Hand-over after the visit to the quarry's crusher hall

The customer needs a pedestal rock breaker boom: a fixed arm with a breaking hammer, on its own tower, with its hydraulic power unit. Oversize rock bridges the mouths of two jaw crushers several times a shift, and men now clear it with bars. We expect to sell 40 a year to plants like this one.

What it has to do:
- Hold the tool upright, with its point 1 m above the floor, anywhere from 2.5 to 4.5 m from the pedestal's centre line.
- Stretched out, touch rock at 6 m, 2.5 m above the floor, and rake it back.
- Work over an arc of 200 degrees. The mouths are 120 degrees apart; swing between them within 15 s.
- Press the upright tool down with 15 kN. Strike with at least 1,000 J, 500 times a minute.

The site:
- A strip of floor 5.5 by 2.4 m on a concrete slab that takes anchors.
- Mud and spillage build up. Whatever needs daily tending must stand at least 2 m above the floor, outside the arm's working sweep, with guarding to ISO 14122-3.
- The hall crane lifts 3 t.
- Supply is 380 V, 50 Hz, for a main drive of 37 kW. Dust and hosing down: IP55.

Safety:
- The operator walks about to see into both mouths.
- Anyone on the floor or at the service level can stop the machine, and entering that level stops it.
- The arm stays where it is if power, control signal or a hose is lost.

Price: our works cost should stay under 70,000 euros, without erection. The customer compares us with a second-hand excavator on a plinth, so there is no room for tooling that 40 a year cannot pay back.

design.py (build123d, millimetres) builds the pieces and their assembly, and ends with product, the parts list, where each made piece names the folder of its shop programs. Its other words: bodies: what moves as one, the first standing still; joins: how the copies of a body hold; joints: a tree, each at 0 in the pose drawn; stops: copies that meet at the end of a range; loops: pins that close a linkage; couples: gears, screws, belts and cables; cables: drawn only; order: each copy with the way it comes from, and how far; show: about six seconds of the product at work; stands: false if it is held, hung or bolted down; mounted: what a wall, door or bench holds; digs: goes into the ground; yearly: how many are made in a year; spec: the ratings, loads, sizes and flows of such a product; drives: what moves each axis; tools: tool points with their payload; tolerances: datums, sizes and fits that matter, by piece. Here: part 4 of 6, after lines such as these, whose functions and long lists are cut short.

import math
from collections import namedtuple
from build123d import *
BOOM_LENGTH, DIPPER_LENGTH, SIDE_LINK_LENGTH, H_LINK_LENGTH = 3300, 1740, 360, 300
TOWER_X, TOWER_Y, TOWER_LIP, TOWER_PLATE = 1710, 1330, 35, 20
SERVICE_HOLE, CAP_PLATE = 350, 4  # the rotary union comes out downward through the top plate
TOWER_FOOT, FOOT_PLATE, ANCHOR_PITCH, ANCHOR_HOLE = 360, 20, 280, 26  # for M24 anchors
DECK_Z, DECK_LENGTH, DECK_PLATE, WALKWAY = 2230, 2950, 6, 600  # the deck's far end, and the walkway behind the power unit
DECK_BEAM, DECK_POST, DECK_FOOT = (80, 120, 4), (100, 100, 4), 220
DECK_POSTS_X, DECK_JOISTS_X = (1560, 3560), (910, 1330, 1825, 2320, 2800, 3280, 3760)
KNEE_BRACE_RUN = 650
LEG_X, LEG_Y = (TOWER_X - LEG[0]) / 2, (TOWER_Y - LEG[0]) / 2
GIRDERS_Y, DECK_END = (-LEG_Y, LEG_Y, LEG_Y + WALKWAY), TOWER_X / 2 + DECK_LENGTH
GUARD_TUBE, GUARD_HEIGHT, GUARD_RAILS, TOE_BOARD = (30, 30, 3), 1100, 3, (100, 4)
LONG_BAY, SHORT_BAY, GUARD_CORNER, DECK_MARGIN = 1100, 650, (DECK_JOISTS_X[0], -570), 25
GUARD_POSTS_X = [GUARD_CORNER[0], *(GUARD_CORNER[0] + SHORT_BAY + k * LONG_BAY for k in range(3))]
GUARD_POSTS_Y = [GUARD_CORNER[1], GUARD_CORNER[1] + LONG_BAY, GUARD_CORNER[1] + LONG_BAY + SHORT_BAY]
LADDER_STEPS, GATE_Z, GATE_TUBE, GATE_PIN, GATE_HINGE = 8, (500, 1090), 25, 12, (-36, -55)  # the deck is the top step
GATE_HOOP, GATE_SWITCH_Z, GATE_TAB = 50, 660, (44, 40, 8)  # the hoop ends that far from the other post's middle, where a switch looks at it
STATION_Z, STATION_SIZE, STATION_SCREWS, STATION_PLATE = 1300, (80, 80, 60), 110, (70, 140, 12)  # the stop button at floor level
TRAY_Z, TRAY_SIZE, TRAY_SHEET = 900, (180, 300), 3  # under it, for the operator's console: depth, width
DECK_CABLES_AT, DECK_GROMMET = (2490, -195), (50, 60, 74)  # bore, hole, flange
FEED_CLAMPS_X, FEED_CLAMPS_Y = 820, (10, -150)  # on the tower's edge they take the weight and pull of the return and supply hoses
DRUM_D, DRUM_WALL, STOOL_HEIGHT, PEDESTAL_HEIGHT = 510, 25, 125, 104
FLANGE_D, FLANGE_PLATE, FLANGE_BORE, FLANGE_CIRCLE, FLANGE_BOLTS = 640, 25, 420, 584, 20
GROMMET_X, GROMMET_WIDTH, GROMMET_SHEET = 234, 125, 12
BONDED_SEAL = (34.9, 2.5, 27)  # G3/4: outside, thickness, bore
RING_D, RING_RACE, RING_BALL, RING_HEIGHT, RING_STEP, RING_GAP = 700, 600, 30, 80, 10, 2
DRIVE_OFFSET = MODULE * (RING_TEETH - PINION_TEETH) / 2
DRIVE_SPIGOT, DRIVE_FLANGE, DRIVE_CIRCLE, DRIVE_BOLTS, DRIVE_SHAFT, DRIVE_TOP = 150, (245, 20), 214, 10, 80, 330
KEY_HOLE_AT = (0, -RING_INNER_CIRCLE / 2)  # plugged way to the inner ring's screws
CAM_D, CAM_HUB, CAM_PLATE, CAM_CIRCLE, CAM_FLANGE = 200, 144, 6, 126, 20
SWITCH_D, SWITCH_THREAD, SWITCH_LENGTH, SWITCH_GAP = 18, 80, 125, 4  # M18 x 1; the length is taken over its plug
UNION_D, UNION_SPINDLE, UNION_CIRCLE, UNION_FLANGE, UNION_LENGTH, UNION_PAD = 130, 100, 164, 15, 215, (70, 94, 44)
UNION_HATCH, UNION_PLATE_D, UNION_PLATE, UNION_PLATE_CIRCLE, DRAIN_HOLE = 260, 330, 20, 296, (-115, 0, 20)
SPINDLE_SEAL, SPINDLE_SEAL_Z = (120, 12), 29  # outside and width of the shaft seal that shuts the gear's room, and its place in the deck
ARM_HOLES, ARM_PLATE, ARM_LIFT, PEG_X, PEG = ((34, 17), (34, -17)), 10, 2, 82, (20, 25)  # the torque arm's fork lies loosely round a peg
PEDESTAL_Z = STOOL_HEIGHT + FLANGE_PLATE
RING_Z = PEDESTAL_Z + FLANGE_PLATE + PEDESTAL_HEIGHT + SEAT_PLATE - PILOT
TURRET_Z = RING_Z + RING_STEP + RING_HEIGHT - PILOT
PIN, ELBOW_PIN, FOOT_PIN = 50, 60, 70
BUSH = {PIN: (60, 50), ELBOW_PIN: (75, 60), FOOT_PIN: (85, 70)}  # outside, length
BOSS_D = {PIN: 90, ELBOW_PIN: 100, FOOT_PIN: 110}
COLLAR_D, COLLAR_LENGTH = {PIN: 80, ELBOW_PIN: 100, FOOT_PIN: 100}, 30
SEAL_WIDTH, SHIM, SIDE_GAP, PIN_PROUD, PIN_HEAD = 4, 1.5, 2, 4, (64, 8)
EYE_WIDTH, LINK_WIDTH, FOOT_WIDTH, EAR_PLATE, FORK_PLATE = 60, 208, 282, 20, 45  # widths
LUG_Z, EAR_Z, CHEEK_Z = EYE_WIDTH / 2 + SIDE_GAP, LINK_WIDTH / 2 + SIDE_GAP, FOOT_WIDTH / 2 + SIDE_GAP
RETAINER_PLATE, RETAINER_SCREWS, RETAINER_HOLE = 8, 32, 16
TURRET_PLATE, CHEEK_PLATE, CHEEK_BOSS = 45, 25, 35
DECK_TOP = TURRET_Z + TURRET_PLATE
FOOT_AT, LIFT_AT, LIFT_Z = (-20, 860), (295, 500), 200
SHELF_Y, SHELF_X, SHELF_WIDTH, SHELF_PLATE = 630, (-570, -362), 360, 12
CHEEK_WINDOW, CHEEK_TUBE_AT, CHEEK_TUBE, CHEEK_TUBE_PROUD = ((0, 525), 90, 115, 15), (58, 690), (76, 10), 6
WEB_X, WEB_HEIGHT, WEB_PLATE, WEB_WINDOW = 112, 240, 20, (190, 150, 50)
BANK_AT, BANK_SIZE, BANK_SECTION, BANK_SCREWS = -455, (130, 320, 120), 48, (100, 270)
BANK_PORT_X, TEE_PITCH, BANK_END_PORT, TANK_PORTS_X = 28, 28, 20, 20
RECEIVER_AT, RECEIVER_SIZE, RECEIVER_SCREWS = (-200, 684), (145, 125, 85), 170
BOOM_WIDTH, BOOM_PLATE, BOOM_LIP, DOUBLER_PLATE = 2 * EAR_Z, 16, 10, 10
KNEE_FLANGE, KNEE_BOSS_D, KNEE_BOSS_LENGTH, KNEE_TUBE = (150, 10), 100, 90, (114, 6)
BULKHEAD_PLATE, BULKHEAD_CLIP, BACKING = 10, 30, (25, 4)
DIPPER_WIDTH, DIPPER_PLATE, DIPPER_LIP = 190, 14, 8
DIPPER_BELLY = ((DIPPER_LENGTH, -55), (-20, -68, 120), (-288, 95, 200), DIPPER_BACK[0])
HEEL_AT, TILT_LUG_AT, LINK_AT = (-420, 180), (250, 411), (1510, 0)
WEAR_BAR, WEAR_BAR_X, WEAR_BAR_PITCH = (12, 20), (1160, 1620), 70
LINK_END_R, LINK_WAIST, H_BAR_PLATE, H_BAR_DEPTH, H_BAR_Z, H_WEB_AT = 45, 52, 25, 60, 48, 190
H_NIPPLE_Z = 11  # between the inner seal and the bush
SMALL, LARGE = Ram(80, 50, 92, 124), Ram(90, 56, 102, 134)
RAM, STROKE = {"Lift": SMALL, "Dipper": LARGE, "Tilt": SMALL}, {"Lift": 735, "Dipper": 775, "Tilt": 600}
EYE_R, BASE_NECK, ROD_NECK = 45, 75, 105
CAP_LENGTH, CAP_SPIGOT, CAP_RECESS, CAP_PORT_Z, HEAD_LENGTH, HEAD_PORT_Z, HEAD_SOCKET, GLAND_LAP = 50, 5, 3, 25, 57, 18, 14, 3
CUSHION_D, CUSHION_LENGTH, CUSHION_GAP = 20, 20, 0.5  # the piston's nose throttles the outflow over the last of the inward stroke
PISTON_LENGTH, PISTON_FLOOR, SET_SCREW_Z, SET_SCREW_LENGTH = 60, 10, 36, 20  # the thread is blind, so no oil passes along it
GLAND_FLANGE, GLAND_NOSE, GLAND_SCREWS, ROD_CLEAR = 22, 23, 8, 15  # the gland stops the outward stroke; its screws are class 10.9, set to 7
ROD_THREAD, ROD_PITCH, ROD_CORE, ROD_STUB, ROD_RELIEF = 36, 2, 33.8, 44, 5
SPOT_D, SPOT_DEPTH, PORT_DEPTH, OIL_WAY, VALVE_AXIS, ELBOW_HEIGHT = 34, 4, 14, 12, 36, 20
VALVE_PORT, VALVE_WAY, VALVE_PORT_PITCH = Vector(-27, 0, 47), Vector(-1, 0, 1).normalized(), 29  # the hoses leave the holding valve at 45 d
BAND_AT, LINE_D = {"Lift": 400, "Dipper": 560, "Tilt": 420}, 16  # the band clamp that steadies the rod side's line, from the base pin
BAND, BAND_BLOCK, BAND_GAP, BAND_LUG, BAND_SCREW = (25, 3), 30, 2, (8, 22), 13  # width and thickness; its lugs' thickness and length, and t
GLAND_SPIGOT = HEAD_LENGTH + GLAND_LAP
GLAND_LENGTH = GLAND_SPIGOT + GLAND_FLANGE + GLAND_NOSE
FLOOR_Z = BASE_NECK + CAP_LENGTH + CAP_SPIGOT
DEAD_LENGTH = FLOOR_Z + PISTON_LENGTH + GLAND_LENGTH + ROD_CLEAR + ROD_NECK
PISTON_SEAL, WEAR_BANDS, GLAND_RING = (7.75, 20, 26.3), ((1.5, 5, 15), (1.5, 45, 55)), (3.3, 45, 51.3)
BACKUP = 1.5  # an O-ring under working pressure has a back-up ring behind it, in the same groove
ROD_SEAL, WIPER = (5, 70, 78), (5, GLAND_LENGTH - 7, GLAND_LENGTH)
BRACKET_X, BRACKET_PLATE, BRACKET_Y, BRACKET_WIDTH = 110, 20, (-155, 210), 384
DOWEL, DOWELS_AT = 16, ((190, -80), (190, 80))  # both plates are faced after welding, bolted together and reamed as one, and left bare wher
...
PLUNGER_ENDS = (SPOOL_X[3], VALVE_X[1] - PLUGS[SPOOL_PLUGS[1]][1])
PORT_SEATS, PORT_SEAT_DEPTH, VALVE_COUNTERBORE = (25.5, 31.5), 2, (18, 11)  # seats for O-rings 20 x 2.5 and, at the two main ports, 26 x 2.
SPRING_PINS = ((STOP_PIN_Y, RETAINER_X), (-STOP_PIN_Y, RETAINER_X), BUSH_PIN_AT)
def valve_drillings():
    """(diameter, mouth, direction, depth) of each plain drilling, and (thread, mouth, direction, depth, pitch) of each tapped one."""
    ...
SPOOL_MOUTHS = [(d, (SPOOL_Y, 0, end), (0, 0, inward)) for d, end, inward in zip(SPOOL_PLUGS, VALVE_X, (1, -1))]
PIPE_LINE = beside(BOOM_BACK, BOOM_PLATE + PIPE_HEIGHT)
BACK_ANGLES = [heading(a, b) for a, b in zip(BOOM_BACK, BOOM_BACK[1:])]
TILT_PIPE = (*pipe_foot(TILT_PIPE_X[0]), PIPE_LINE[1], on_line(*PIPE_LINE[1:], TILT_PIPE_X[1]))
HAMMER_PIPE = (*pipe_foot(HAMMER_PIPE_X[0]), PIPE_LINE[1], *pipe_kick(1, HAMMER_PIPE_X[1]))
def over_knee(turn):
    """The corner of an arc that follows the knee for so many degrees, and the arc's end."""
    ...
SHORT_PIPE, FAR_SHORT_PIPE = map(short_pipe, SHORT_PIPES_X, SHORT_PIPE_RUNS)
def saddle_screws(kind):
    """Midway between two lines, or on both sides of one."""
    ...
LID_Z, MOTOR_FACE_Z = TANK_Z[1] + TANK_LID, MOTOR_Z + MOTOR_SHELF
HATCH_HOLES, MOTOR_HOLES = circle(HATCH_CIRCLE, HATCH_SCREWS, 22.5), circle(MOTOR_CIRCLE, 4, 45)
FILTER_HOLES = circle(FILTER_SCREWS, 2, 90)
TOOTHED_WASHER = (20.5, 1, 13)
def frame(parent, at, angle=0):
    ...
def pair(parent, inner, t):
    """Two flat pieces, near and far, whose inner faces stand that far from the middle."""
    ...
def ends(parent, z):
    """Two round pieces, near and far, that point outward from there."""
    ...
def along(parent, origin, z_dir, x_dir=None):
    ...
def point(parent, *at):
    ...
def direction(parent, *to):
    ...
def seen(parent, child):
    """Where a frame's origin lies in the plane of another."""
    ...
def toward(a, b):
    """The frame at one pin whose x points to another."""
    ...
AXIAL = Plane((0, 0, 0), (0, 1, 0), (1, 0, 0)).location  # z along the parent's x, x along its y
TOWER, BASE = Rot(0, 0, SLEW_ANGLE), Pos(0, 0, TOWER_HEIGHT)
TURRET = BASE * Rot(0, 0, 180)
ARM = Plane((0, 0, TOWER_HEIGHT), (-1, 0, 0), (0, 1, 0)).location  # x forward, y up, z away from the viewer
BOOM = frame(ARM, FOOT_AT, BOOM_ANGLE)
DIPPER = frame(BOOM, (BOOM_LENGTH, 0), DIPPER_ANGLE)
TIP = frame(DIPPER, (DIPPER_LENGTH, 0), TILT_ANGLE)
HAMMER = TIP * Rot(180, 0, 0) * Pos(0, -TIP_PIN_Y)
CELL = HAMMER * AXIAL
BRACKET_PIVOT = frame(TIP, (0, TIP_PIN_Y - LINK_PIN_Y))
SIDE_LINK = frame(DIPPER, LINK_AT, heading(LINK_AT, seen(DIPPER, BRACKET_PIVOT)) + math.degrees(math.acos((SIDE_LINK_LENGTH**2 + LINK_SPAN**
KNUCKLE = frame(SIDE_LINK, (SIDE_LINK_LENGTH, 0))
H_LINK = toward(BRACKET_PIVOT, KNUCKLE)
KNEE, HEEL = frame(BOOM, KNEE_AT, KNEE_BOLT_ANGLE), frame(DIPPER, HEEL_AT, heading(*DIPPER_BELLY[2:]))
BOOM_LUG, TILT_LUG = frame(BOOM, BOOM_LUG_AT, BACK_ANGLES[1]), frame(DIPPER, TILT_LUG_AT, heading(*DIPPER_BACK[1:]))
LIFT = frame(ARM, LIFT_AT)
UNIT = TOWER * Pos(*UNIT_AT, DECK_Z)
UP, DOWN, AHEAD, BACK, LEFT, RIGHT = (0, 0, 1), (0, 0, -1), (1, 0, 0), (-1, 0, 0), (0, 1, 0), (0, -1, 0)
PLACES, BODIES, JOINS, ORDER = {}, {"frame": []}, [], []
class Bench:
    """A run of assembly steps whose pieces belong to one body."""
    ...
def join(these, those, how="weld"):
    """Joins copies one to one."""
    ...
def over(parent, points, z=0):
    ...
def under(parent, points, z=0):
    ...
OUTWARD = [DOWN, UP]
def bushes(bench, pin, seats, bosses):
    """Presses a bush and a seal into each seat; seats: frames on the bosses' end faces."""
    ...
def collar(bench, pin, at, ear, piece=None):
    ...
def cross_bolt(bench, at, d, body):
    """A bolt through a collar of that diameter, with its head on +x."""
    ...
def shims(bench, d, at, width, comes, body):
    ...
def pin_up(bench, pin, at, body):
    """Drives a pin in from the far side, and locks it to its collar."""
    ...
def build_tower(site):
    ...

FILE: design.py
GATE = TOWER * Pos(GUARD_POSTS_X[-1] + GATE_HINGE[0], GUARD_POSTS_Y[-1] + GATE_HINGE[1], DECK_Z)
GATE_SWITCH_SEAT = GATE_HOOP - GATE_TUBE / 2 - SWITCH_GAP + GATE_TAB[2] / 2
GATE_SWITCH = along(TOWER, (GUARD_POSTS_X[-1] + GATE_HINGE[0], GUARD_POSTS_Y[1] + GATE_HOOP - GATE_TUBE / 2 - SWITCH_GAP, DECK_Z + GATE_SWITCH_Z), RIGHT, AHEAD)
FEED_CLAMPS = [along(TOWER * BASE, (FEED_CLAMPS_X - SADDLE_PLATE / 2, y, FORK_CLAMP_HEIGHT), AHEAD, LEFT) for y in FEED_CLAMPS_Y]
STATION = along(TOWER, (DECK_POSTS_X[1], -LEG_Y - DECK_POST[1] / 2 - STATION_PLATE[2], STATION_Z), RIGHT, AHEAD)


def build_deck(site, legs):
    middle = DECK_Z - DECK_PLATE - DECK_BEAM[1] / 2
    spots = [(x, y) for x in DECK_POSTS_X for y in GIRDERS_Y]
    girders = site.put("Deck beam", [along(TOWER, (TOWER_X / 2, y, middle), AHEAD, LEFT) for y in GIRDERS_Y[:2]])
    join(girders, legs)
    joists = site.put("Deck joist", [along(TOWER, (x, DECK_BEAM[0] / 2 - LEG_Y, middle), LEFT, BACK) for x in DECK_JOISTS_X], LEFT, 150, on=girders)
    short = site.put("Walkway joist", [along(TOWER, (x, LEG_Y + DECK_BEAM[0] / 2, middle), LEFT, BACK) for x in DECK_JOISTS_X], LEFT, 150, on=girders[1:])
    girders += site.put("Deck beam", along(TOWER, (TOWER_X / 2, GIRDERS_Y[2], middle), AHEAD, LEFT), AHEAD, on=short)
    caps = site.put("Beam cap", [along(TOWER, (DECK_END, y, middle), AHEAD, LEFT) for y in GIRDERS_Y] + [along(TOWER, (TOWER_X / 2, GIRDERS_Y[2], middle), BACK, LEFT)])
    join(caps, girders + girders[2:])
    posts = site.put("Deck post", over(TOWER, spots, FOOT_PLATE), AHEAD, 150)
    join(posts, girders * 2)
    join(pads := site.put("Deck foot", over(TOWER, spots), AHEAD, 250), posts)
    braces = site.put("Knee brace", [along(TOWER, (x + DECK_POST[0] / 2, y, middle - DECK_BEAM[1] / 2 - KNEE_BRACE_RUN), (1, 0, 1), (-1, 0, 1)) for x, y in spots[:3]], LEFT, 150)
    join(braces * 2, posts[:3] + girders)
    deck = site.put("Deck plate", TOWER * Pos(0, 0, DECK_Z - DECK_PLATE), on=girders[:2] + joists)
    walkway = site.put("Walkway plate", TOWER * Pos(0, 0, DECK_Z - DECK_PLATE), on=girders[1:] + short)
    site.put("Deck grommet", TOWER * Pos(*DECK_CABLES_AT, DECK_Z), travel=20)
    # The guard rail runs round the deck, from the ladder's gap back to it.
    (near, middle_y, far), first, last, size = GUARD_POSTS_Y, GUARD_POSTS_X[0], GUARD_POSTS_X[-1], GUARD_TUBE[0]
    spots = [(last, middle_y), *((x, near) for x in GUARD_POSTS_X[::-1]), (first, middle_y), *((x, far) for x in GUARD_POSTS_X)]
    uprights = site.put("Guard post", over(TOWER, spots, DECK_Z))
    join(uprights, [(deck if y < LEG_Y else walkway)[0] for _, y in spots])
    for a, b, ends_on in zip(spots, spots[1:], zip(uprights, uprights[1:])):
        bay, kind = TOWER * Pos(*a, DECK_Z) * Rot(0, 0, heading(a, b)), "Long" if math.dist(a, b) == LONG_BAY else "Short"
        site.put(f"{kind} toe board", along(bay, (size / 2, TOE_BOARD[1] / 2, 0), RIGHT, AHEAD), LEFT, 120, on=ends_on)
        site.put(f"{kind} guard rail", [along(bay, (size / 2, 0, (k + 1) * GUARD_HEIGHT // GUARD_RAILS - size / 2), AHEAD, LEFT) for k in range(GUARD_RAILS)], BACK, 50, on=ends_on)
    ladder, stiles_at = Bench("frame"), [(DECK_END + CAP_PLATE + size / 2, y) for y in GIRDERS_Y[1:]]
    stiles = ladder.put("Ladder stile", over(TOWER, stiles_at, UNIT_FOOT_PLATE))
    ladder.put("Ladder rung", [along(TOWER, (stiles_at[0][0], LEG_Y + size / 2, k * DECK_Z / LADDER_STEPS - size / 2), LEFT, BACK) for k in range(1, LADDER_STEPS + 1)], AHEAD, 50, on=stiles)
    join(shoes := ladder.put("Ladder foot", over(TOWER, stiles_at), DOWN), stiles)
    site.take("ladder", ladder, direction(TOWER, *AHEAD), 150)
    join(stiles, caps[1:3])
    join(site.put("Post cap", over(TOWER, spots + stiles_at, DECK_Z + GUARD_HEIGHT), travel=20), uprights + stiles)
    join(site.unit(("Gate hinge", GATE, "frame"), ("Gate leaf", GATE, "gate"), travel=GUARD_HEIGHT)[:1], uprights[-1:])
    site.put("Gate tab", GATE_SWITCH * Pos(0, 0, GATE_SWITCH_SEAT - GATE_TAB[2]), BACK, 30, on=uprights[:1])
    site.put("Gate switch", GATE_SWITCH, travel=GATE_SWITCH_SEAT + 10)
    site.put("Station plate", STATION * Pos(0, 0, -STATION_PLATE[2]), on=posts[3:4])
    site.unit(("Stop station", STATION, "frame"), ("Station button", STATION * Pos(0, 0, STATION_SIZE[2]), "frame"))
    site.put("Bolt M8x12", over(STATION, STATION_HOLES, 4), travel=20)
    face = TOWER * Pos(DECK_POSTS_X[1], -LEG_Y - DECK_POST[1] / 2, TRAY_Z)
    tray = site.put("Console tray", along(face, (0, 0, 0), BACK, RIGHT), AHEAD, on=posts[3:4])
    site.put("Transmitter", face * Pos(0, -TRAY_SIZE[0] / 2, TRAY_SHEET), on=tray, how="rests", path=((0, 0, 40), (0, -TRAY_SIZE[0], 0)))
    return pads + shoes


def build_pedestal(site):
    bench, floor_z = Bench("frame"), PEDESTAL_Z + FLANGE_PLATE
    floor = bench.put("Pedestal floor", BASE * Pos(0, 0, PEDESTAL_Z))
    drum = bench.put("Pedestal drum", BASE * Pos(0, 0, floor_z), on=floor)
    bench.put("Ring seat", BASE * Pos(0, 0, floor_z + PEDESTAL_HEIGHT), on=drum)
    site.take("pedestal", bench, UP, 200)
    site.put("Base bolt", over(BASE, FLANGE_HOLES, floor_z), travel=55, singly=True)
    site.unit(("Slewing ring inner", BASE * Pos(0, 0, RING_Z), "frame"), ("Slewing ring outer", TURRET * Pos(0, 0, RING_Z), "turret"), travel=250)
    site.put("Ring screw", over(BASE, INNER_HOLES, RING_Z + RING_HEIGHT - RING_COUNTERBORE))


LIFT_PIVOTS = [side * Pos(0, 0, LIFT_Z) for side in ends(LIFT, 0)]
BANK = TURRET * Pos(BANK_AT, 0, SHELF_Y + SHELF_PLATE)
DRIVE = TURRET * Pos(-DRIVE_OFFSET, 0, DECK_TOP)
RECEIVER = ARM * Pos(*RECEIVER_AT, -CHEEK_Z - CHEEK_PLATE) * Rot(0, 180, 0)
RECEIVER_PLUG = RECEIVER * Pos(0, -RECEIVER_SIZE[1] / 2, RECEIVER_SIZE[2] / 2)
FEEDS = [along(BASE * Pos(BONDED_SEAL[1], 0, PEDESTAL_Z), at, AHEAD, LEFT) for at in UNION_PORTS]  # return, supply
SWITCHES = over(TURRET, SWITCHES_AT, SWITCH_Z)


def build_union(site):
    """It goes in, and comes out, from below, with the turret in place."""
    bench, level = Bench("frame"), BASE * Pos(0, 0, PEDESTAL_Z)
    bench.put("Union plate", level * Pos(0, 0, -UNION_PLATE))
    bench.unit(("Union housing", level, "frame"), ("Union spindle", TURRET * Pos(0, 0, PEDESTAL_Z), "turret"))
    bench.put("Drive screw", over(level, UNION_HOLES, UNION_FLANGE), travel=40, singly=True)
    bench.put("Slew cam", level * Pos(0, 0, UNION_LENGTH), travel=UNION_TOP - UNION_LENGTH + 60)
    bench.put("Bolt M8x20", over(level, CAM_HOLES, UNION_LENGTH + CAM_PLATE), travel=25)
    site.take("rotary union", bench, DOWN, UNION_TOP + PEDESTAL_Z + 300)
    site.put("Drive screw", under(level, UNION_PLATE_HOLES, -UNION_PLATE), travel=40, body="frame")
    site.put("Hose grommet", along(level, (GROMMET_X, 0, FLANGE_PLATE), AHEAD, LEFT), travel=40, on=["Pedestal drum-1"], how="glue", body="frame")
    site.put("Bonded seal", [feed * Pos(0, 0, -BONDED_SEAL[1]) for feed in FEEDS], travel=FEED_LENGTH, body="frame")
    site.put("Feed nipple", FEEDS, travel=FEED_LENGTH, body="frame")
    site.put("Hose adaptor", [feed * Pos(0, 0, FEED_LENGTH) for feed in FEEDS], travel=25, body="frame")


def build_turret(site):
    bench = Bench("turret")
    deck = bench.put("Turret deck", TURRET * Pos(0, 0, TURRET_Z))
    cheeks = bench.put("Cheek", pair(ARM, CHEEK_Z, CHEEK_PLATE), LEFT, on=deck)
    bench.put("Turret web", ARM * Pos(WEB_X, DECK_TOP) * Rot(0, 90, 0), LEFT, 500, on=deck + cheeks)
    bench.put("Torque peg", TURRET * Pos(PEG_X, 0, DECK_TOP), travel=30, on=deck)
    tube = bench.put("Cheek tube", ARM * Pos(*CHEEK_TUBE_AT, -CHEEK_TUBE_LENGTH / 2), travel=CHEEK_TUBE_LENGTH, on=cheeks)
    bench.put("Tube cap", ends(frame(ARM, CHEEK_TUBE_AT), CHEEK_TUBE_LENGTH / 2), travel=20, on=tube)
    bosses = bench.put("Cheek boss", ends(BOOM, CHEEK_Z), travel=40)
    join(bosses + bench.put("Lift boss", [p * Pos(0, 0, -LUG_Z - CHEEK_PLATE - COLLAR_LENGTH) for p in LIFT_PIVOTS], travel=60), cheeks * 2)
    collar(bench, "Foot pin", BOOM, bosses[0])
    bench.put("Lift lug", pair(ARM, LIFT_Z + LUG_Z, EAR_PLATE), LEFT, on=deck)
    bench.put("Valve shelf", TURRET * Pos(0, 0, SHELF_Y), travel=150, on=cheeks)
    bench.put("Spindle seal", TURRET * Pos(0, 0, TURRET_Z + SPINDLE_SEAL_Z), DOWN, TURRET_PLATE, on=deck, how="press")
    bench.put("Grease nipple", over(TURRET, GEAR_NIPPLES_AT, DECK_TOP), travel=20)
    site.take("turret", bench, UP, 150)
    site, through_web = Bench("turret", site.steps), ((0, 0, 70), (400, 0, 0))
    site.put("Ring bolt", under(TURRET, OUTER_HOLES, RING_Z + RING_STEP), travel=105, singly=True)
    site.put("Plug M27", TURRET * Pos(*KEY_HOLE_AT, DECK_TOP), travel=25)
    build_union(site)
    site.put("Slew switch", SWITCHES, travel=DECK_TOP - SWITCH_Z + 5)
    site.put("Torque arm", TURRET * Pos(0, 0, DECK_TOP + ARM_LIFT), path=through_web)
    site.put("Bolt M10x25", over(TURRET, ARM_HOLES, DECK_TOP + ARM_LIFT + ARM_PLATE), path=through_web, singly=True)
    site.unit(("Slew drive", DRIVE, "turret"), ("Slew pinion", DRIVE * Rot(0, 0, 180), "pinion"), travel=650)
    site.put("Drive screw", over(DRIVE, DRIVE_HOLES, DRIVE_FLANGE[1]), travel=40)
    site.put("Valve bank", BANK, travel=200)
    site.put("Bolt M10x25", over(BANK, BANK_HOLES, 14), travel=30)
    site.unit(("Receiver", RECEIVER, "turret"), ("Receiver plug", RECEIVER_PLUG, "turret"))
    site.put("Bolt M8x20", over(RECEIVER, circle(RECEIVER_SCREWS, 2), 6), travel=25)


def bulkheads(bench, parent, names, sides):
    places = [frame(parent, step(foot, height / 2, angle), angle - 90) * Rot(0, 90, 0) * Pos(0, 0, -BULKHEAD_PLATE / 2) for foot, angle, height in (BULKHEADS[n] for n in names)]
    return [bench.put(name, place, BACK, 50, on=sides)[0] for name, place in zip(names, places)]


def clamp_frame(at, angle, z):
    """On the boom: origin between the lines' axes, y off the plate, x outward."""
    return frame(BOOM, (*at, z), angle) * Rot(0, math.copysign(90, -z), 0) * Pos(0, 0, -SADDLE_PLATE / 2)


SADDLE_SPOTS = [(on_line(*PIPE_LINE[k:k + 2], x), BACK_ANGLES[k]) for k, places in enumerate((LOWER_SADDLES_X, UPPER_SADDLES_X)) for x in places]
SADDLE_SPOTS.insert(len(LOWER_SADDLES_X), (over_knee(KNEE_SADDLE_TURN)[1], BACK_ANGLES[0] - KNEE_SADDLE_TURN))
FORK_CLAMP = (on_line(*beside(FORK_EDGE, FORK_CLAMP_HEIGHT), FORK_CLAMP_X), heading(*FORK_EDGE))
SADDLES = {"Twin": [clamp_frame(*spot, 0) for spot in SADDLE_SPOTS[:-len(UPPER_SADDLES_X)]], "Mixed": [clamp_frame(*spot, s * PIPES_Z) for spot in SADDLE_SPOTS for s in (-1, 1)],
           "Hose": [clamp_frame(*FORK_CLAMP, s * FORK_CLAMP_Z) for s in (-1, 1)]}


def close_saddles(bench, kind, saddles):
    caps = bench.put(f"{kind} cap", saddles, LEFT, 40)
    bench.put("Saddle bolt", [along(s, (x, SADDLE_CAP, SADDLE_PLATE / 2), LEFT, AHEAD) for s in saddles for x in saddle_screws(kind)], travel=45)
    return caps


def pipe_end(place, path, last):
    a, b = path[-2:] if last else path[1::-1]
    return along(place, (*b[:2], 0), way(heading(a, b)), UP)


# Each run: the unions' size, and piece, path and place of its near and its far pipe.
RUNS = {"tilt": (PIPE_D, [("Tilt pipe", TILT_PIPE, BOOM * Pos(0, 0, s * (PIPES_Z - PIPE_PAIR / 2))) for s in (-1, 1)]),
        "hammer": (HAMMER_PIPE_D, [("Hammer pipe", HAMMER_PIPE, BOOM * Pos(0, 0, s * (PIPES_Z + PIPE_PAIR / 2))) for s in (-1, 1)]),
        "dipper": (PIPE_D, [("Short pipe", SHORT_PIPE, BOOM * Pos(0, 0, -PIPE_PAIR / 2)), ("Far short pipe", FAR_SHORT_PIPE, BOOM * Pos(0, 0, PIPE_PAIR / 2))])}
DIPPER_PIPES_Z = [s * (DIPPER_WIDTH / 2 + DIPPER_PIPE_HEIGHT) for s in (-1, 1)]
DIPPER_PIPES = [DIPPER * Pos(0, 0, z) for z in DIPPER_PIPES_Z]


def build_boom(site):
    bench = Bench("boom")
    near, far = pair(BOOM, BOOM_INSIDE / 2, BOOM_PLATE)
    sides = bench.put("Boom side", near)
    inner = bench.put("Back backing bar", pair(BOOM, BOOM_INSIDE / 2 - BACKING[1], BACKING[1])[0], on=sides) + bench.put("Belly backing bar", pair(BOOM, BOOM_INSIDE / 2 - BACKING[1], BACKING[1])[0], on=sides)
    webs = bulkheads(bench, BOOM, list(BULKHEADS)[:4], sides) + bench.put("Knee tube", KNEE * Pos(0, 0, -BOOM_INSIDE / 2), on=sides)
    half = Bench("boom")
    sides += half.put("Boom side", far, on=webs)
    inner += [half.put(f"{edge} backing bar", pair(BOOM, BOOM_INSIDE / 2 - BACKING[1], BACKING[1])[1], DOWN, on=sides[1:])[0] for edge in ("Back", "Belly")]
    bench.take("far boom side", half, direction(BOOM, *UP), 100)
    boss = bench.put("Foot boss", BOOM * Pos(0, 0, -FOOT_WIDTH / 2), travel=300, on=sides)
    join(bench.put("Knee boss", ends(KNEE, KNEE_BOSS_Z)), sides)
    belly = bench.put("Boom belly", BOOM, RIGHT, on=sides + webs[:4])
    back = bench.put("Boom back", BOOM, LEFT, on=sides)
    for doubler in ("Upper doubler", "Lower doubler", "Foot doubler"):
        join(bench.put(doubler, pair(BOOM, BOOM_WIDTH / 2, DOUBLER_PLATE), OUTWARD), sides)
    join(forks := bench.put("Fork plate", pair(BOOM, BOOM_WIDTH / 2, FORK_PLATE), OUTWARD, on=back + belly), sides)
    collar(bench, "Elbow pin", frame(BOOM, (BOOM_LENGTH, 0)), forks[0])
    collar(bench, "Cylinder pin", BOOM_LUG, bench.put("Boom lug", pair(BOOM_LUG, LUG_Z, EAR_PLATE), LEFT, on=back)[0])
    for kind in ("Twin", "Mixed"):
        bench.put(f"{kind} saddle", SADDLES[kind], LEFT, 40, on=back)
    join(bench.put("Hose saddle", SADDLES["Hose"], LEFT, 40), forks)
    bushes(bench, FOOT_PIN, ends(BOOM, FOOT_WIDTH / 2), boss * 2)
    laid = {"tilt": [bench.put(piece, place, path=((-0.6, 5.9, 0), (0, 0, 120 * s), (0, 200, 0)))[0] for (piece, _, place), s in zip(RUNS["tilt"][1], (-1, 1))]}
    laid |= {run: [bench.put(piece, place, LEFT, 200)[0] for piece, _, place in RUNS[run][1]] for run in ("hammer", "dipper")}
    caps = {kind: close_saddles(bench, kind, saddles) for kind, saddles in SADDLES.items()}
    for short in laid["dipper"]:
        join(caps["Twin"], [short] * len(SADDLE_SPOTS), "clamp")
    for run in ("tilt", "hammer"):
        join(caps["Mixed"], laid[run] * len(SADDLE_SPOTS), "clamp")
    for run, (d, pipes) in RUNS.items():
        join(bench.put(f"Pipe union {d}", [pipe_end(place, path, last) for last in (0, 1) for _, path, place in pipes], travel=30), laid[run] * 2, "crimp")
    site.take("boom", bench, UP, 400)
    shims(site, FOOT_PIN, frame(ARM, FOOT_AT), FOOT_WIDTH, LEFT, "turret")
    pin_up(site, "Foot pin", BOOM, "turret")


def build_dipper(site):
    bench, link = Bench("dipper"), frame(DIPPER, LINK_AT)
    near, far = pair(DIPPER, DIPPER_INSIDE / 2, DIPPER_PLATE)
    sides = bench.put("Dipper side", near)
    webs = bulkheads(bench, DIPPER, list(BULKHEADS)[4:], sides)
    sides += bench.put("Dipper side", far, on=webs)
    elbow = bench.put("Elbow boss", DIPPER * Pos(0, 0, -LINK_WIDTH / 2), travel=220, on=sides)
    bosses = bench.put("Link boss", [p * Pos(0, 0, -LINK_WIDTH / 2) for p in (link, TIP)], travel=220, on=sides)
    belly = bench.put("Dipper belly", DIPPER, (-1, -1, 0), on=sides + webs)
    back = bench.put("Dipper back", DIPPER, LEFT, on=sides + belly)
    collar(bench, "Cylinder pin", HEEL, bench.put("Heel plate", pair(DIPPER, LUG_Z, EAR_PLATE), (-1, -1, 0), on=belly)[0])
    collar(bench, "Cylinder pin", TILT_LUG, bench.put("Tilt lug", pair(TILT_LUG, LUG_Z, EAR_PLATE), LEFT, on=back)[0])
    a, b = beside(DIPPER_BELLY, DIPPER_PLATE + WEAR_BAR[0] / 2)[:2]
    bench.put("Wear bar", [along(DIPPER, (*on_line(a, b, WEAR_BAR_X[0]), k * WEAR_BAR_PITCH), way(heading(b, a)), UP) for k in (-1, 0, 1)], LEFT, on=belly)
    a, b = DIPPER_PIPE[1:3]
    saddles = [frame(DIPPER, (*step(a, k * math.dist(a[:2], b[:2]), heading(a, b)), z), heading(a, b)) * Rot(math.copysign(90, z), 0, 0) * Rot(0, 90, 0) * Pos(0, 0, -SADDLE_PLATE / 2) for k in DIPPER_SADDLES for z in DIPPER_PIPES_Z]
    join(bench.put("Single saddle", saddles, LEFT, 40), sides * 2)
    bushes(bench, ELBOW_PIN, ends(DIPPER, LINK_WIDTH / 2), elbow * 2)
    bushes(bench, PIN, ends(link, LINK_WIDTH / 2) + ends(TIP, LINK_WIDTH / 2), [b for b in bosses for _ in range(2)])
    pipes = bench.put("Dipper pipe", DIPPER_PIPES, OUTWARD, 40)
    join(close_saddles(bench, "Single", saddles), pipes * len(DIPPER_SADDLES), "clamp")
    join(bench.put(f"Pipe union {HAMMER_PIPE_D}", [pipe_end(place, DIPPER_PIPE, 0) for place in DIPPER_PIPES], travel=30, singly=True), pipes, "crimp")
    join(bench.put("Ball valve", [pipe_end(place, DIPPER_PIPE, 1) * Rot(0, 0, turn) for place, turn in zip(DIPPER_PIPES, (180, 0))], travel=30, singly=True), pipes, "crimp")
    site.take("dipper", bench, direction(BOOM, *AHEAD), 400)
    elbow = frame(BOOM, (BOOM_LENGTH, 0))
    shims(site, ELBOW_PIN, elbow, LINK_WIDTH, AHEAD, "boom")
    pin_up(site, "Elbow pin", elbow, "boom")


CYLINDERS = {}

def build_cylinder(site, title, kind, base, top):
    """Builds a cylinder between two pins and lays it in. Its x runs along the rod, and its ports lie toward y."""
    lying, length = toward(base, top) * Pos(0, 0, (ARM.inverse() * base).position.Z), math.dist(seen(ARM, base), seen(ARM, top))
    axis, out, head_z = lying * AXIAL, length - DEAD_LENGTH - STROKE[kind], BASE_NECK + CAP_LENGTH + barrel_length(kind)
    ram, own = RAM[kind], lambda piece: f"Dipper {piece[0].lower()}{piece[1:]}" if RAM[kind] is LARGE else piece
    barrel_bench, rod_bench, gland_bench, piston_bench = (Bench(f"{title} {part}") for part in ("barrel", "rod", "barrel", "rod"))

    def bushed(bench, at, piece, bush=f"Bush {PIN}"):
        bench.put(bush, at * Pos(0, 0, -BUSH[PIN][1] / 2), on=piece, how="press")
        bench.put(f"Dust seal {PIN}", ends(at, EYE_WIDTH / 2 - SEAL_WIDTH - 0.5), travel=20, on=piece, how="press")

    tube = barrel_bench.put(f"{kind} barrel", axis * Pos(0, 0, BASE_NECK + CAP_LENGTH))
    cap = barrel_bench.put(own("Cylinder cap"), axis * Pos(0, 0, BASE_NECK), DOWN, on=tube)
    barrel_bench.put(own("Cylinder head"), axis * Pos(0, 0, head_z), on=tube)
    bushed(barrel_bench, lying, barrel_bench.put("Base eye", lying * Pos(0, 0, -EYE_WIDTH / 2), BACK, on=cap))
    piston_at, gland_at = axis * Pos(0, 0, FLOOR_Z + out), axis * Pos(0, 0, head_z - GLAND_LAP)
    eye_at, (eye_piece, bush) = frame(lying, (length, 0, -EYE_WIDTH / 2), 180), ("Tilt rod eye", "Knuckle bush") if kind == "Tilt" else ("Rod eye", f"Bush {PIN}")
    rod_bench.put(f"{kind} rod", piston_at * Pos(0, 0, PISTON_LENGTH - ROD_STUB))
    bushed(rod_bench, lying * Pos(length, 0), rod_bench.put(eye_piece, eye_at, BACK), bush)
    rod_bench.put("Eye set screw", along(eye_at, EYE_SCREW, RIGHT, AHEAD), travel=20)
    if kind == "Tilt":
        rod_bench.put("Grease nipple", along(eye_at, EYE_NIPPLE, RIGHT, AHEAD), travel=20)
    gland = gland_bench.put(own("Gland"), gland_at)
    gland_bench.put(own("Rod seal"), gland_at * Pos(0, 0, ROD_SEAL[1]))
    gland_bench.put(own("Wiper"), gland_at * Pos(0, 0, WIPER[1]), travel=20, on=gland, how="press")
    gland_bench.put(own("Gland back-up ring"), gland_at * Pos(0, 0, GLAND_RING[2] - BACKUP), DOWN)
    gland_bench.put(own("Gland O-ring"), gland_at * Pos(0, 0, (sum(GLAND_RING[1:]) - BACKUP) / 2), DOWN)
    rod_bench.take(f"{title} gland", gland_bench, direction(axis, *DOWN), STROKE[kind] - out + GLAND_LENGTH + PISTON_LENGTH + 10)
    piston = piston_bench.put(own("Piston"), piston_at)
    piston_bench.put(own("Piston seal"), piston_at * Pos(0, 0, PISTON_SEAL[1]))
    piston_bench.put(own("Wear band"), [piston_at * Pos(0, 0, band[1]) for band in WEAR_BANDS], OUTWARD, 30)
    rod_bench.take(f"{title} piston", piston_bench, direction(axis, *DOWN), 80)
    rod_bench.put("Set screw", along(piston_at, (ROD_THREAD / 2 + SET_SCREW_LENGTH, 0, SET_SCREW_Z), AHEAD, UP), travel=35)
    barrel_bench.take(f"{title} rod", rod_bench, direction(axis, *UP), STROKE[kind] - out + PISTON_LENGTH + CUSHION_LENGTH + GLAND_SPIGOT + 10)
    barrel_bench.put("Gland screw", over(gland_at, gland_holes(ram), GLAND_SPIGOT + GLAND_FLANGE), travel=45, singly=True)
    ports = [lying * Pos(z, d / 2 - SPOT_DEPTH) * Rot(-90, 0, 0) for z, d in ((BASE_NECK + CAP_PORT_Z, ram.barrel), (head_z + HEAD_PORT_Z, ram.head))]
    barrel_bench.put("Holding valve", ports[0], travel=30)
    barrel_bench.put("Port elbow", ports[1], travel=30)
    band = axis * Pos(0, 0, BAND_AT[kind])
    barrel_bench.put(own("Band strap"), band, BACK, ram.barrel)
    barrel_bench.put(own("Band clamp"), band, AHEAD, ram.barrel, on=tube, how="clamp")
    barrel_bench.put("Bolt M8x20", [along(band, (BAND_GAP / 2 + BAND_LUG[0], y, 0), AHEAD, UP) for y in band_screws(ram)], travel=25, singly=True)
    site.take(f"{title} cylinder", barrel_bench, direction(lying, *(RIGHT if kind == "Lift" else LEFT)), 200)
    CYLINDERS[title] = dict(lying=lying, top=lying * Pos(length, 0), range=[round(-out, 2), round(STROKE[kind] - out, 2)], ports=ports, chambers=[point(lying, FLOOR_Z + x, (ram.bore + ram.rod) / 4, 0) for x in (20, out + PISTON_LENGTH + 7)],
                             barrel=tube[0], cap=cap[0], gland=gland[0], piston=piston[0])


def build_lift(site):
    for title, pivot, s in zip(("near lift", "far lift"), LIFT_PIVOTS, (-1, 1)):
        build_cylinder(site, title, "Lift", LIFT * Pos(0, 0, s * LIFT_Z), KNEE)
        shims(site, PIN, LIFT * Pos(0, 0, s * LIFT_Z), EYE_WIDTH, AHEAD, "turret")
        pin_up(site, "Cylinder pin", pivot * Pos(0, 0, EAR_PLATE - CHEEK_PLATE), "turret")
    site = Bench("boom", site.steps)
    site.put(f"Shim {PIN}", pair(KNEE, LIFT_Z - LUG_Z + (SIDE_GAP - SHIM) / 2, SHIM), LEFT, 120)
    site.put("Knee pin", KNEE * Pos(0, 0, -KNEE_PIN_LENGTH / 2), travel=KNEE_PIN_LENGTH + 10)
    for side in ends(KNEE, 0):
        cross_bolt(site, side * Pos(0, 0, KNEE_BOLT_Z), KNEE_BOSS_D, "boom")
        end = side * Pos(0, 0, KNEE_PIN_LENGTH / 2)
        site.put("Grease nipple", end, travel=30)
        site.put("Retainer plate", end, travel=20)
        site.put("Bolt M8x20", over(end, circle(RETAINER_SCREWS, 2), RETAINER_PLATE), travel=30)


def build_linkage(site):
    bracket, tip, lower = Bench("hammer"), TIP * Rot(0, 0, -90), BRACKET_PIVOT * Rot(0, 0, 90)
    base = bracket.put("Bracket plate", CELL * Pos(0, 0, BRACKET_X))
    ears = bracket.put("Bracket ear", pair(HAMMER, EAR_Z, EAR_PLATE), BACK, on=base)
    for at in (tip, lower):
        collar(bracket, "Link pin", at, ears[1], "Bracket collar")
    site.take("bracket", bracket, direction(HAMMER, *AHEAD), 200)
    shims(site, PIN, TIP, LINK_WIDTH, BACK, "hammer")
    pin_up(site, "Link pin", tip, "hammer")
    link = Bench("H-link")
    boss = link.put("Link boss", H_LINK * Pos(0, 0, -LINK_WIDTH / 2))
    bars = link.put("H-link bar", pair(H_LINK, H_BAR_Z, H_BAR_PLATE), AHEAD, on=boss)
    link.put("H-link web", H_LINK * Pos(H_WEB_AT, 0) * Rot(0, 90, 0), LEFT, on=bars)
    join(tops := link.put("H-link boss", ends(H_LINK * Pos(H_LINK_LENGTH, 0), LUG_Z), AHEAD), bars)
    bushes(link, PIN, ends(H_LINK, LINK_WIDTH / 2) + ends(KNUCKLE, LINK_WIDTH / 2), boss * 2 + tops)
    join(link.put(f"Dust seal {PIN}", [s * Rot(180, 0, 0) for s in ends(KNUCKLE, LUG_Z + SEAL_WIDTH + 0.5)], travel=20), tops, "press")
    link.put("Grease nipple", [along(H_LINK, (H_LINK_LENGTH + BOSS_D[PIN] / 2, 0, s * (LUG_Z + H_NIPPLE_Z)), AHEAD, UP) for s in (-1, 1)], travel=20)
    site.take("H-link", link, direction(HAMMER, *BACK), 200)
    shims(site, PIN, BRACKET_PIVOT, LINK_WIDTH, LEFT, "hammer")
    pin_up(site, "Link pin", lower, "hammer")
    build_cylinder(site, "tilt", "Tilt", TILT_LUG, KNUCKLE)
    shims(site, PIN, TILT_LUG, EYE_WIDTH, LEFT, "dipper")
    pin_up(site, "Cylinder pin", TILT_LUG, "dipper")
    near, site, pivots = Bench("side links"), Bench("side links", site.steps), [p * Rot(0, 0, 90) for p in (SIDE_LINK, KNUCKLE)]
    places = pair(SIDE_LINK, EAR_Z, EAR_PLATE)
    first = near.put("Side link", places[0])
    for at in pivots:
        collar(near, "Link pin", at, first[0])
    site.take("near side link", near, direction(SIDE_LINK, *DOWN), 80)
    site.put("Side link", places[1], travel=80)
    for at, width in ((SIDE_LINK, LINK_WIDTH), (KNUCKLE, LINK_WIDTH), (KNUCKLE, EYE_WIDTH)):
        shims(site, PIN, at, width, BACK if at is SIDE_LINK else AHEAD, "side links")
    for pin, at in zip(HEADED, pivots):
        pin_up(site, pin, at, "side links")


HAMMER_PORTS = [along(CELL, (SPOOL_Y, s * GALLERY_Z, VALVE_X[0]), DOWN, AHEAD) for s in (1, -1)]  # supply, return


def build_cell(housing):
    cell, body, bush, valve = (Bench("hammer") for _ in range(4))
    front = cell.put("Front head", CELL)
    cell.put("Upper tool bush", CELL, travel=280, on=front, how="press")
    cell.put("Lower tool bush", CELL, on=front, how="press")
    stop_pins = [along(CELL, (x, -CELL_Z / 2, z), LEFT, UP) for x, z in SPRING_PINS]
    cell.put("Stop pin", stop_pins[2], travel=220, on=front, how="press")
    cell.put("Tie rod", over(CELL, TIE_HOLES, FRONT_HEAD_X + TIE_DEPTH - TIE_LENGTH), DOWN, 50)
    body.put("Hammer cylinder", CELL)
    for piece, groove in (("Buffer seal", BUFFER_SEAL), ("Lower piston seal", LOWER_SEAL), ("Piston wiper", LOWER_WIPER)):
        body.put(piece, CELL * Pos(0, 0, groove[1]), travel=SPIGOT_END_X - groove[1] + 10)
    cell.take("hammer cylinder", body, direction(CELL, *DOWN), TIE_LENGTH)
    cell.put("Hammer piston", CELL, DOWN, STRIKE_X - BODY_X + 10, body="piston")
    bush.put("Seal bush", CELL)
    bush.put("Upper piston seal", CELL * Pos(0, 0, UPPER_SEAL[1]), DOWN, 40)
    bush.put("Step seal", CELL * Pos(0, 0, STEP_SEAL[1]), travel=40)
    bush.put("Upper bush O-ring", CELL * Pos(0, 0, sum(BUSH_RINGS[0][1:]) / 2), travel=50)
    bush.put("Bush back-up ring", CELL * Pos(0, 0, BUSH_RINGS[1][1]), travel=50)
    bush.put("Lower bush O-ring", CELL * Pos(0, 0, (sum(BUSH_RINGS[1][1:]) + BACKUP) / 2), travel=50)
    cell.take("seal bush", bush, direction(CELL, *DOWN), 100)
    cell.put("Gas O-ring", CELL * Pos(0, 0, BODY_X - GAS_SEAT[1] / 2), DOWN, 50)
    cell.put("Back head", CELL, DOWN, 220)
    cell.put("Lock washer", under(CELL, TIE_HOLES, BACK_HEAD_X + TIE_POCKET[1]), travel=40)
    cell.put("Nut M20", under(CELL, TIE_HOLES, BACK_HEAD_X + TIE_POCKET[1] - LOCK_WASHER[2]), travel=40)
    cell.put("Gas valve", along(CELL, (CELL_Y / 2, 0, GAS_VALVE_X), AHEAD, UP), travel=30)
    valve.put("Valve block", CELL)
    valve.put("Spool", CELL * Pos(SPOOL_Y, 0), travel=VALVE_X[1] - SPOOL_ENDS[0] + 10, body="spool")
    valve.put("Pilot plunger", CELL * Pos(SPOOL_Y, 0), travel=VALVE_X[1] - PLUNGER_ENDS[0] + 10, body="plunger")
    for d, at, inward, *_ in SPOOL_MOUTHS + valve_drillings()[1][2:]:
        valve.put(f"Plug M{d}", along(CELL, at, -Vector(inward), AHEAD), travel=25)
    for y, z, d in VALVE_PORTS:
        cell.put("Main port O-ring" if d == MAIN_WAY else "Port O-ring", along(CELL, (CELL_Y / 2 + PORT_SEAT_DEPTH / 2, y, z), AHEAD, UP), travel=20)
    cell.take("main valve", valve, direction(CELL, *AHEAD), 80)
    cell.put("Valve screw", [along(CELL, (CELL_Y / 2 + VALVE_HEIGHT - VALVE_COUNTERBORE[1], y, z), AHEAD, UP) for y, z in VALVE_SCREWS], travel=80)
    housing.take("power cell", cell, direction(CELL, *DOWN), LOWER_BUSH[2] - FLANGE_X + 10)
    housing.put("Grease nipple", along(CELL, (-CELL_Y / 2, 0, TOOL_NIPPLE_X), BACK, UP), travel=40)
    housing.put("Moil point", CELL, travel=LOWER_BUSH[2] - STRIKE_X + 10, body="tool")
    housing.put("Stop pin", stop_pins[0], travel=220, on=front, how="press")
    housing.put("Tool retainer", [along(CELL, (-RETAINER_LENGTH / 2, s * RETAINER_Z, RETAINER_X), AHEAD, UP) for s in (-1, 1)], DOWN, 200)
    housing.put("Stop pin", stop_pins[1], travel=220, on=front, how="press")


def build_hammer(site):
    bench = Bench("hammer")
    walls = [CELL * Rot(0, 0, 90 * k) for k in range(4)]
    lining = lambda k, x: along(walls[k], ((INSIDE_Y, INSIDE_Z)[k % 2], 0, x), BACK, UP)
    bridge_at = along(CELL, (INSIDE_Y, 0, PADS_X[0]), AHEAD, UP)

    def wall(piece, place, k, rows, on):
        """A wall comes with its pad frames welded on; a side has its lug for the bridge too."""
        aside = Bench("hammer")
        name = aside.put(piece, place)
        aside.put("Pad frame", [lining(k, x) for x in rows], on=name)
        if k % 2:
            aside.put("Bridge lug", bridge_at * Pos(0, 0, BRIDGE_PLATE) * Rot(0, 0, 180 * (k == 1)), RIGHT, on=name)
        bench.take(f"housing wall {k + 1}", aside, direction(walls[k], *AHEAD), 100)
        join(name * len(on), on)
        return name

    flange = bench.put("Housing flange", CELL * Pos(0, 0, FLANGE_X))
    back = wall("Housing back", HAMMER * Pos(0, -INSIDE_Y) * Rot(90, 0, 0), 2, PADS_X, flange)
    sides = [wall("Housing side", place, k, PADS_X, flange + back)[0] for place, k in zip(pair(HAMMER, INSIDE_Z, WALL), (3, 1))]
    front = wall("Housing front", HAMMER, 0, PADS_X[1:], sides)
    nose = bench.put("Nose plate", CELL * Pos(0, 0, NOSE_X), on=back + sides + front)
    gussets = bench.put("Gusset", [HAMMER * Pos(HOUSING_X, y, s * OUTSIDE_Z) * Rot(90 * s, 0, 0) * Pos(0, 0, -GUSSET_PLATE / 2) for y in GUSSETS_Y for s in (-1, 1)], LEFT, on=flange)
    join(gussets, sides * len(GUSSETS_Y))
    faces = [front[0], sides[1], back[0], sides[0]]
    join(bench.put("Nose band", [along(w, ((OUTSIDE_Y, OUTSIDE_Z)[k % 2], 0, NOSE_X - NOSE_BAND / 2), AHEAD, UP) for k, w in enumerate(walls)], on=nose), faces)
    bench.put("Bottom buffer", CELL * Pos(0, 0, CELL_END_X), DOWN, NOSE_X - FLANGE_X + 10)
    for x, used in zip(PADS_X[::-1], (range(4), range(1, 4))):
        for k in used:
            bench.put("Wear pad", lining(k, x), path=((0, 0, PAD + 1), (-x, 0, 0)))
    build_cell(bench)
    bench.put("Hose elbow", HAMMER_PORTS, path=((0, 0, 15), (120, 0, 0)))
    bridge = Bench("hammer")
    bridge.put("Pad frame", lining(0, PADS_X[0]), on=bridge.put("Pad bridge", bridge_at))
    bridge.put("Wear pad", lining(0, PADS_X[0]))
    bench.take("pad bridge", bridge, direction(CELL, *DOWN), 120)
    bench.put("Bridge screw", over(bridge_at, BRIDGE_HOLES, BRIDGE_PLATE + WALL), travel=60)
    bench.put("Top buffer", CELL * Pos(0, 0, FLANGE_X), DOWN, 40)
    bench.put("Hose guard", HAMMER * Pos(sum(GUARD_X) / 2, 0) * Rot(0, 90, 0), LEFT)
    bench.put("Bolt M8x12", [place for x, y in GUARD_SCREWS for place in ends(HAMMER * Pos(x, y), OUTSIDE_Z + GUARD_SHEET)], travel=20)
    bench.put("Dowel", over(CELL, DOWELS_AT, BRACKET_X), DOWN, 30, on=flange, how="press")
    site.take("hammer", bench, direction(HAMMER, *AHEAD), 150)
    site = Bench("hammer", site.steps)
    site.put("Lock washer", over(CELL, BRACKET_BOLTS, HOUSING_X) + under(CELL, BRACKET_BOLTS, BRACKET_X), travel=20, singly=True)
    site.put("Bracket bolt", over(CELL, BRACKET_BOLTS, HOUSING_X + LOCK_WASHER[2]), travel=70, singly=True)
    site.put("Bracket nut", under(CELL, BRACKET_BOLTS, BRACKET_X - LOCK_WASHER[2]), travel=30, singly=True)


PUMP_SET, COOLER = UNIT * Pos(MOTOR_X, 0, MOTOR_FACE_Z), UNIT * Pos(*COOLER_AT, LID_Z)
FILTER, RETURN = UNIT * Pos(*FILTER_AT, LID_Z), UNIT * Pos(*RETURN_AT, LID_Z)
DUMP = along(FILTER, DUMP_PORT, LEFT, AHEAD)
CABINET = UNIT * Pos(UNIT_X + STRAP[0], 0, CABINET_Z + CABINET_SIZE[2] / 2)
SUCTION, DRAIN = (along(UNIT, (TANK_X[1], *at), AHEAD, LEFT) for at in (SUCTION_AT, DRAIN_AT))
EARTH_LUGS = [UNIT * Pos(*EARTH_POINTS[0], MOTOR_FACE_Z + EARTH_BOSS[1]), frame(UNIT, (*EARTH_POINTS[1], EARTH_BOSS[1]), 180)]


def earth_stud(bench, boss, at, on):
    bench.put(boss, at * Pos(0, 0, -EARTH_BOSS[1]), travel=20, on=[on])
    bench.put("Earth lug", at, travel=20)
    bench.put("Toothed washer", at * Pos(0, 0, LUG_SHEET), travel=20)
    bench.put("Bolt M12x20", at * Pos(0, 0, LUG_SHEET + TOOTHED_WASHER[1]), travel=25)


def build_power_unit(site):
    bench, tank, (size, _, _) = Bench("frame"), Bench("frame"), UNIT_TUBE
    across = lambda x: along(UNIT, (x, 0, 0), AHEAD, LEFT)
    edge, low, high = (UNIT_Y - size) / 2, UNIT_FOOT_PLATE + size / 2, UNIT_HEIGHT - size / 2
    long_rails = lambda x, z: [along(UNIT, (x, s * edge, z), AHEAD, LEFT) for s in (-1, 1)]
    cross_rail = lambda x, z: along(UNIT, (x, size / 2 - edge, z), LEFT, BACK)
    sills = bench.put("Unit long rail", long_rails(size, low))
    sills += bench.put("Unit cross rail", cross_rail(TANK_X[1] - size / 2, low), LEFT, on=sills)
    posts = bench.put("Unit post", over(UNIT, UNIT_POSTS, UNIT_FOOT_PLATE))
    join(posts, sills[:2] * 2)
    join(bench.put("Unit foot", [frame(UNIT, p, 180 * (p[0] < size)) for p in UNIT_POSTS], DOWN), posts)
    frames_x = (size / 2, UNIT_X - size / 2)
    for x, legs in zip(frames_x, (posts[:2], posts[2:])):
        bench.put("Unit cross rail", cross_rail(x, low), LEFT, on=legs)
        head = bench.put("Unit head rail", cross_rail(x, high), LEFT, on=legs)
        bench.put("Roof sleeve", over(UNIT, [(x, s * ROOF_BOLTS / 2) for s in (-1, 1)], UNIT_HEIGHT - size), travel=60, on=head)
    shell = tank.put("Tank shell", across(sum(TANK_X) / 2))
    tank.put("Tank baffle", across(sum(TANK_X) / 2 - TANK_SHEET / 2), LEFT, 500, on=shell)
    walls = tank.put("Tank end", across(TANK_X[0]), DOWN, on=shell) + tank.put("Tank suction end", across(TANK_X[1] - TANK_SHEET), on=shell)
    tank.put("Suction socket", SUCTION, on=walls[1:])
    tank.put("Tank socket", DRAIN, on=walls[1:])
    tank.put("Tank lid", UNIT * Pos(0, 0, TANK_Z[1]), on=shell + walls)
    hatch = along(UNIT, (sum(TANK_X) / 2, UNIT_Y / 2, HATCH_Z), LEFT, AHEAD)
    tank.put("Hatch ring", hatch, on=shell)
    bench.take("tank", tank, UP, UNIT_HEIGHT)
    join(shell * 2, sills[:2])
    rails = bench.put("Motor rail", long_rails(TANK_X[1], MOTOR_Z - size / 2), [BACK, AHEAD], on=walls[1:])
    join(rails, posts[2:])
    bench.put("Motor shelf", UNIT * Pos(0, 0, MOTOR_Z), travel=650, on=rails)
    join(bench.put("Unit long rail", long_rails(size, high), LEFT) * 2, posts)
    bench.put("Cabinet strap", [across(UNIT_X) * Pos(0, CABINET_Z + (CABINET_SIZE[2] + s * CABINET_SCREWS[1]) / 2) for s in (-1, 1)], on=posts[2:])
    cover = hatch * Pos(0, 0, HATCH_RING + HATCH_GASKET - HATCH_SQUEEZE)
    bench.put("Hatch gasket", hatch * Pos(0, 0, HATCH_RING))
    bench.put("Hatch cover", cover)
    bench.put("Bolt M10x20", over(cover, HATCH_HOLES, HATCH_COVER), travel=25)
    bench.put("Suction tail", SUCTION * Pos(0, 0, SUCTION_SOCKET[1]), travel=25)
    bench.put("Drain plug", DRAIN * Pos(0, 0, DRAIN_SOCKET[1]), travel=25)
    earth_stud(bench, "Shelf earth boss", EARTH_LUGS[0], "Motor shelf-1")
    bench.put("Pump set", PUMP_SET, travel=UNIT_HEIGHT)
    bench.put("Motor bolt", under(PUMP_SET, MOTOR_HOLES, -MOTOR_SHELF), travel=40)
    bench.put("Return filter", RETURN, travel=UNIT_HEIGHT)
    bench.put("Pressure filter", FILTER, travel=UNIT_HEIGHT)
    bench.put("Oil cooler", COOLER, travel=450)
    bench.put("Bolt M10x16", over(COOLER, corners(*COOLER_SCREWS), 5), travel=20, singly=True)
    bench.put("Bolt M10x20", over(FILTER, FILTER_HOLES, 8) + over(RETURN, FILTER_HOLES, 8), travel=25, singly=True)
    bench.put("Dump valve", DUMP, travel=DUMP_THREAD[1] + 5)
    bench.put("Breather", UNIT * Pos(*BREATHER_AT, LID_Z), travel=20)
    bench.put("Level switch", UNIT * Pos(*LEVEL_AT, LID_Z), travel=230)
    top, roof_bolts = Bench("frame"), [(x, s * ROOF_BOLTS / 2) for x in frames_x for s in (-1, 1)]
    roof = top.put("Roof", across(sum(ROOF_X) / 2))
    top.put("Lifting eye", [across(x) for x in (0, UNIT_X - LIFTING_EYE[3])], LEFT, on=roof)
    gables = top.put("Gable", [across(x) for x in (3, UNIT_X - 3 - GABLE_PLATE)], RIGHT, 250, on=roof)
    join(top.put("Gable foot", over(UNIT, [(x, 0) for x in frames_x], UNIT_HEIGHT), DOWN), gables)
    bench.take("roof", top, UP, 200)
    bench.put("Roof bolt", under(UNIT, roof_bolts, UNIT_HEIGHT - size), travel=150, singly=True)
    bench.unit(("Cabinet", CABINET, "frame"), ("Stop button", along(CABINET, (CABINET_SIZE[0], -140, 165), AHEAD, LEFT), "frame"), AHEAD, 300)
    bench.put("Bolt M10x16", [along(CABINET, (4, y, z), AHEAD, LEFT) for y, z in corners(*CABINET_SCREWS)], travel=20)
    earth_stud(site, "Deck earth boss", EARTH_LUGS[1], "Deck plate-1")
    site.take("power unit", bench, UP, GUARD_HEIGHT + 100)
    site.put("Bolt M12x35", over(UNIT, UNIT_BOLTS, UNIT_FOOT_PLATE), travel=40, singly=True)
    site.put("Lock nut", under(UNIT, UNIT_BOLTS, -DECK_PLATE), travel=25)


SITE = Bench("frame", ORDER)
ANCHORED = build_tower(SITE)
build_pedestal(SITE)
build_turret(SITE)
build_boom(SITE)
build_lift(SITE)
build_dipper(SITE)
build_cylinder(SITE, "dipper", "Dipper", BOOM_LUG, HEEL)
for pivot, holder in ((BOOM_LUG, "boom"), (HEEL, "dipper")):
    shims(SITE, PIN, pivot, EYE_WIDTH, LEFT if holder == "boom" else BACK, holder)
    pin_up(SITE, "Cylinder pin", pivot, holder)
build_linkage(SITE)
build_hammer(SITE)
build_power_unit(SITE)

# ================================================================ hoses and cables
def via(body, parent, at, to):
    return [body, point(parent, *at), direction(parent, *to)]


def lead(d, *through, finish="black rubber"):
    return {"d": d, "finish": finish, "through": list(through)}


def flat(angle, z=0):
    return (way(angle).X, way(angle).Y, z)


def in_plan(angle):
    """At the top of a hose's arch: so many degrees from forward toward the far side."""
    return (way(angle).X, 0, way(angle).Y)


def bank_port(section, side, branch=0):
    x, y, z = BANK_PORTS[section, side]
    return via("turret", BANK, (x + branch * TEE_PITCH / 2, y, z + 50), UP)


def union_of(body, end, leaving, length=UNION_LENGTH_OUT):
    return via(body, end, (0, 0, length), UP if leaving else DOWN)


def run_end(run, k, last):
    _, path, place = RUNS[run][1][k]
    return union_of("boom", pipe_end(place, path, last), last)


def bank_end(name, leaving):
    x, y, z = BANK_ENDS[name]
    return via("turret", BANK, (x, y, z + 55), UP if leaving else DOWN)


def fork_clamp(k, outward):
    """Into and out of the clamp on the fork, which keeps the hoses outside its plates."""
    at, angle = FORK_CLAMP
    return [via("boom", BOOM, (*step(at, s * SADDLE_PLATE, angle), (2 * k - 1) * (FORK_CLAMP_Z + outward * PIPE_PAIR / 2)), flat(angle)) for s in (-1, 1)]


def elbow_of(title, k):
    return via(f"{title} barrel", CYLINDERS[title]["ports"][k], (-60, 0, ELBOW_HEIGHT), AHEAD)


def valve_of(title, side):
    return via(f"{title} barrel", CYLINDERS[title]["ports"][0], VALVE_PORT + Vector(0, side * VALVE_PORT_PITCH / 2) + VALVE_WAY * 40, -VALVE_WAY)
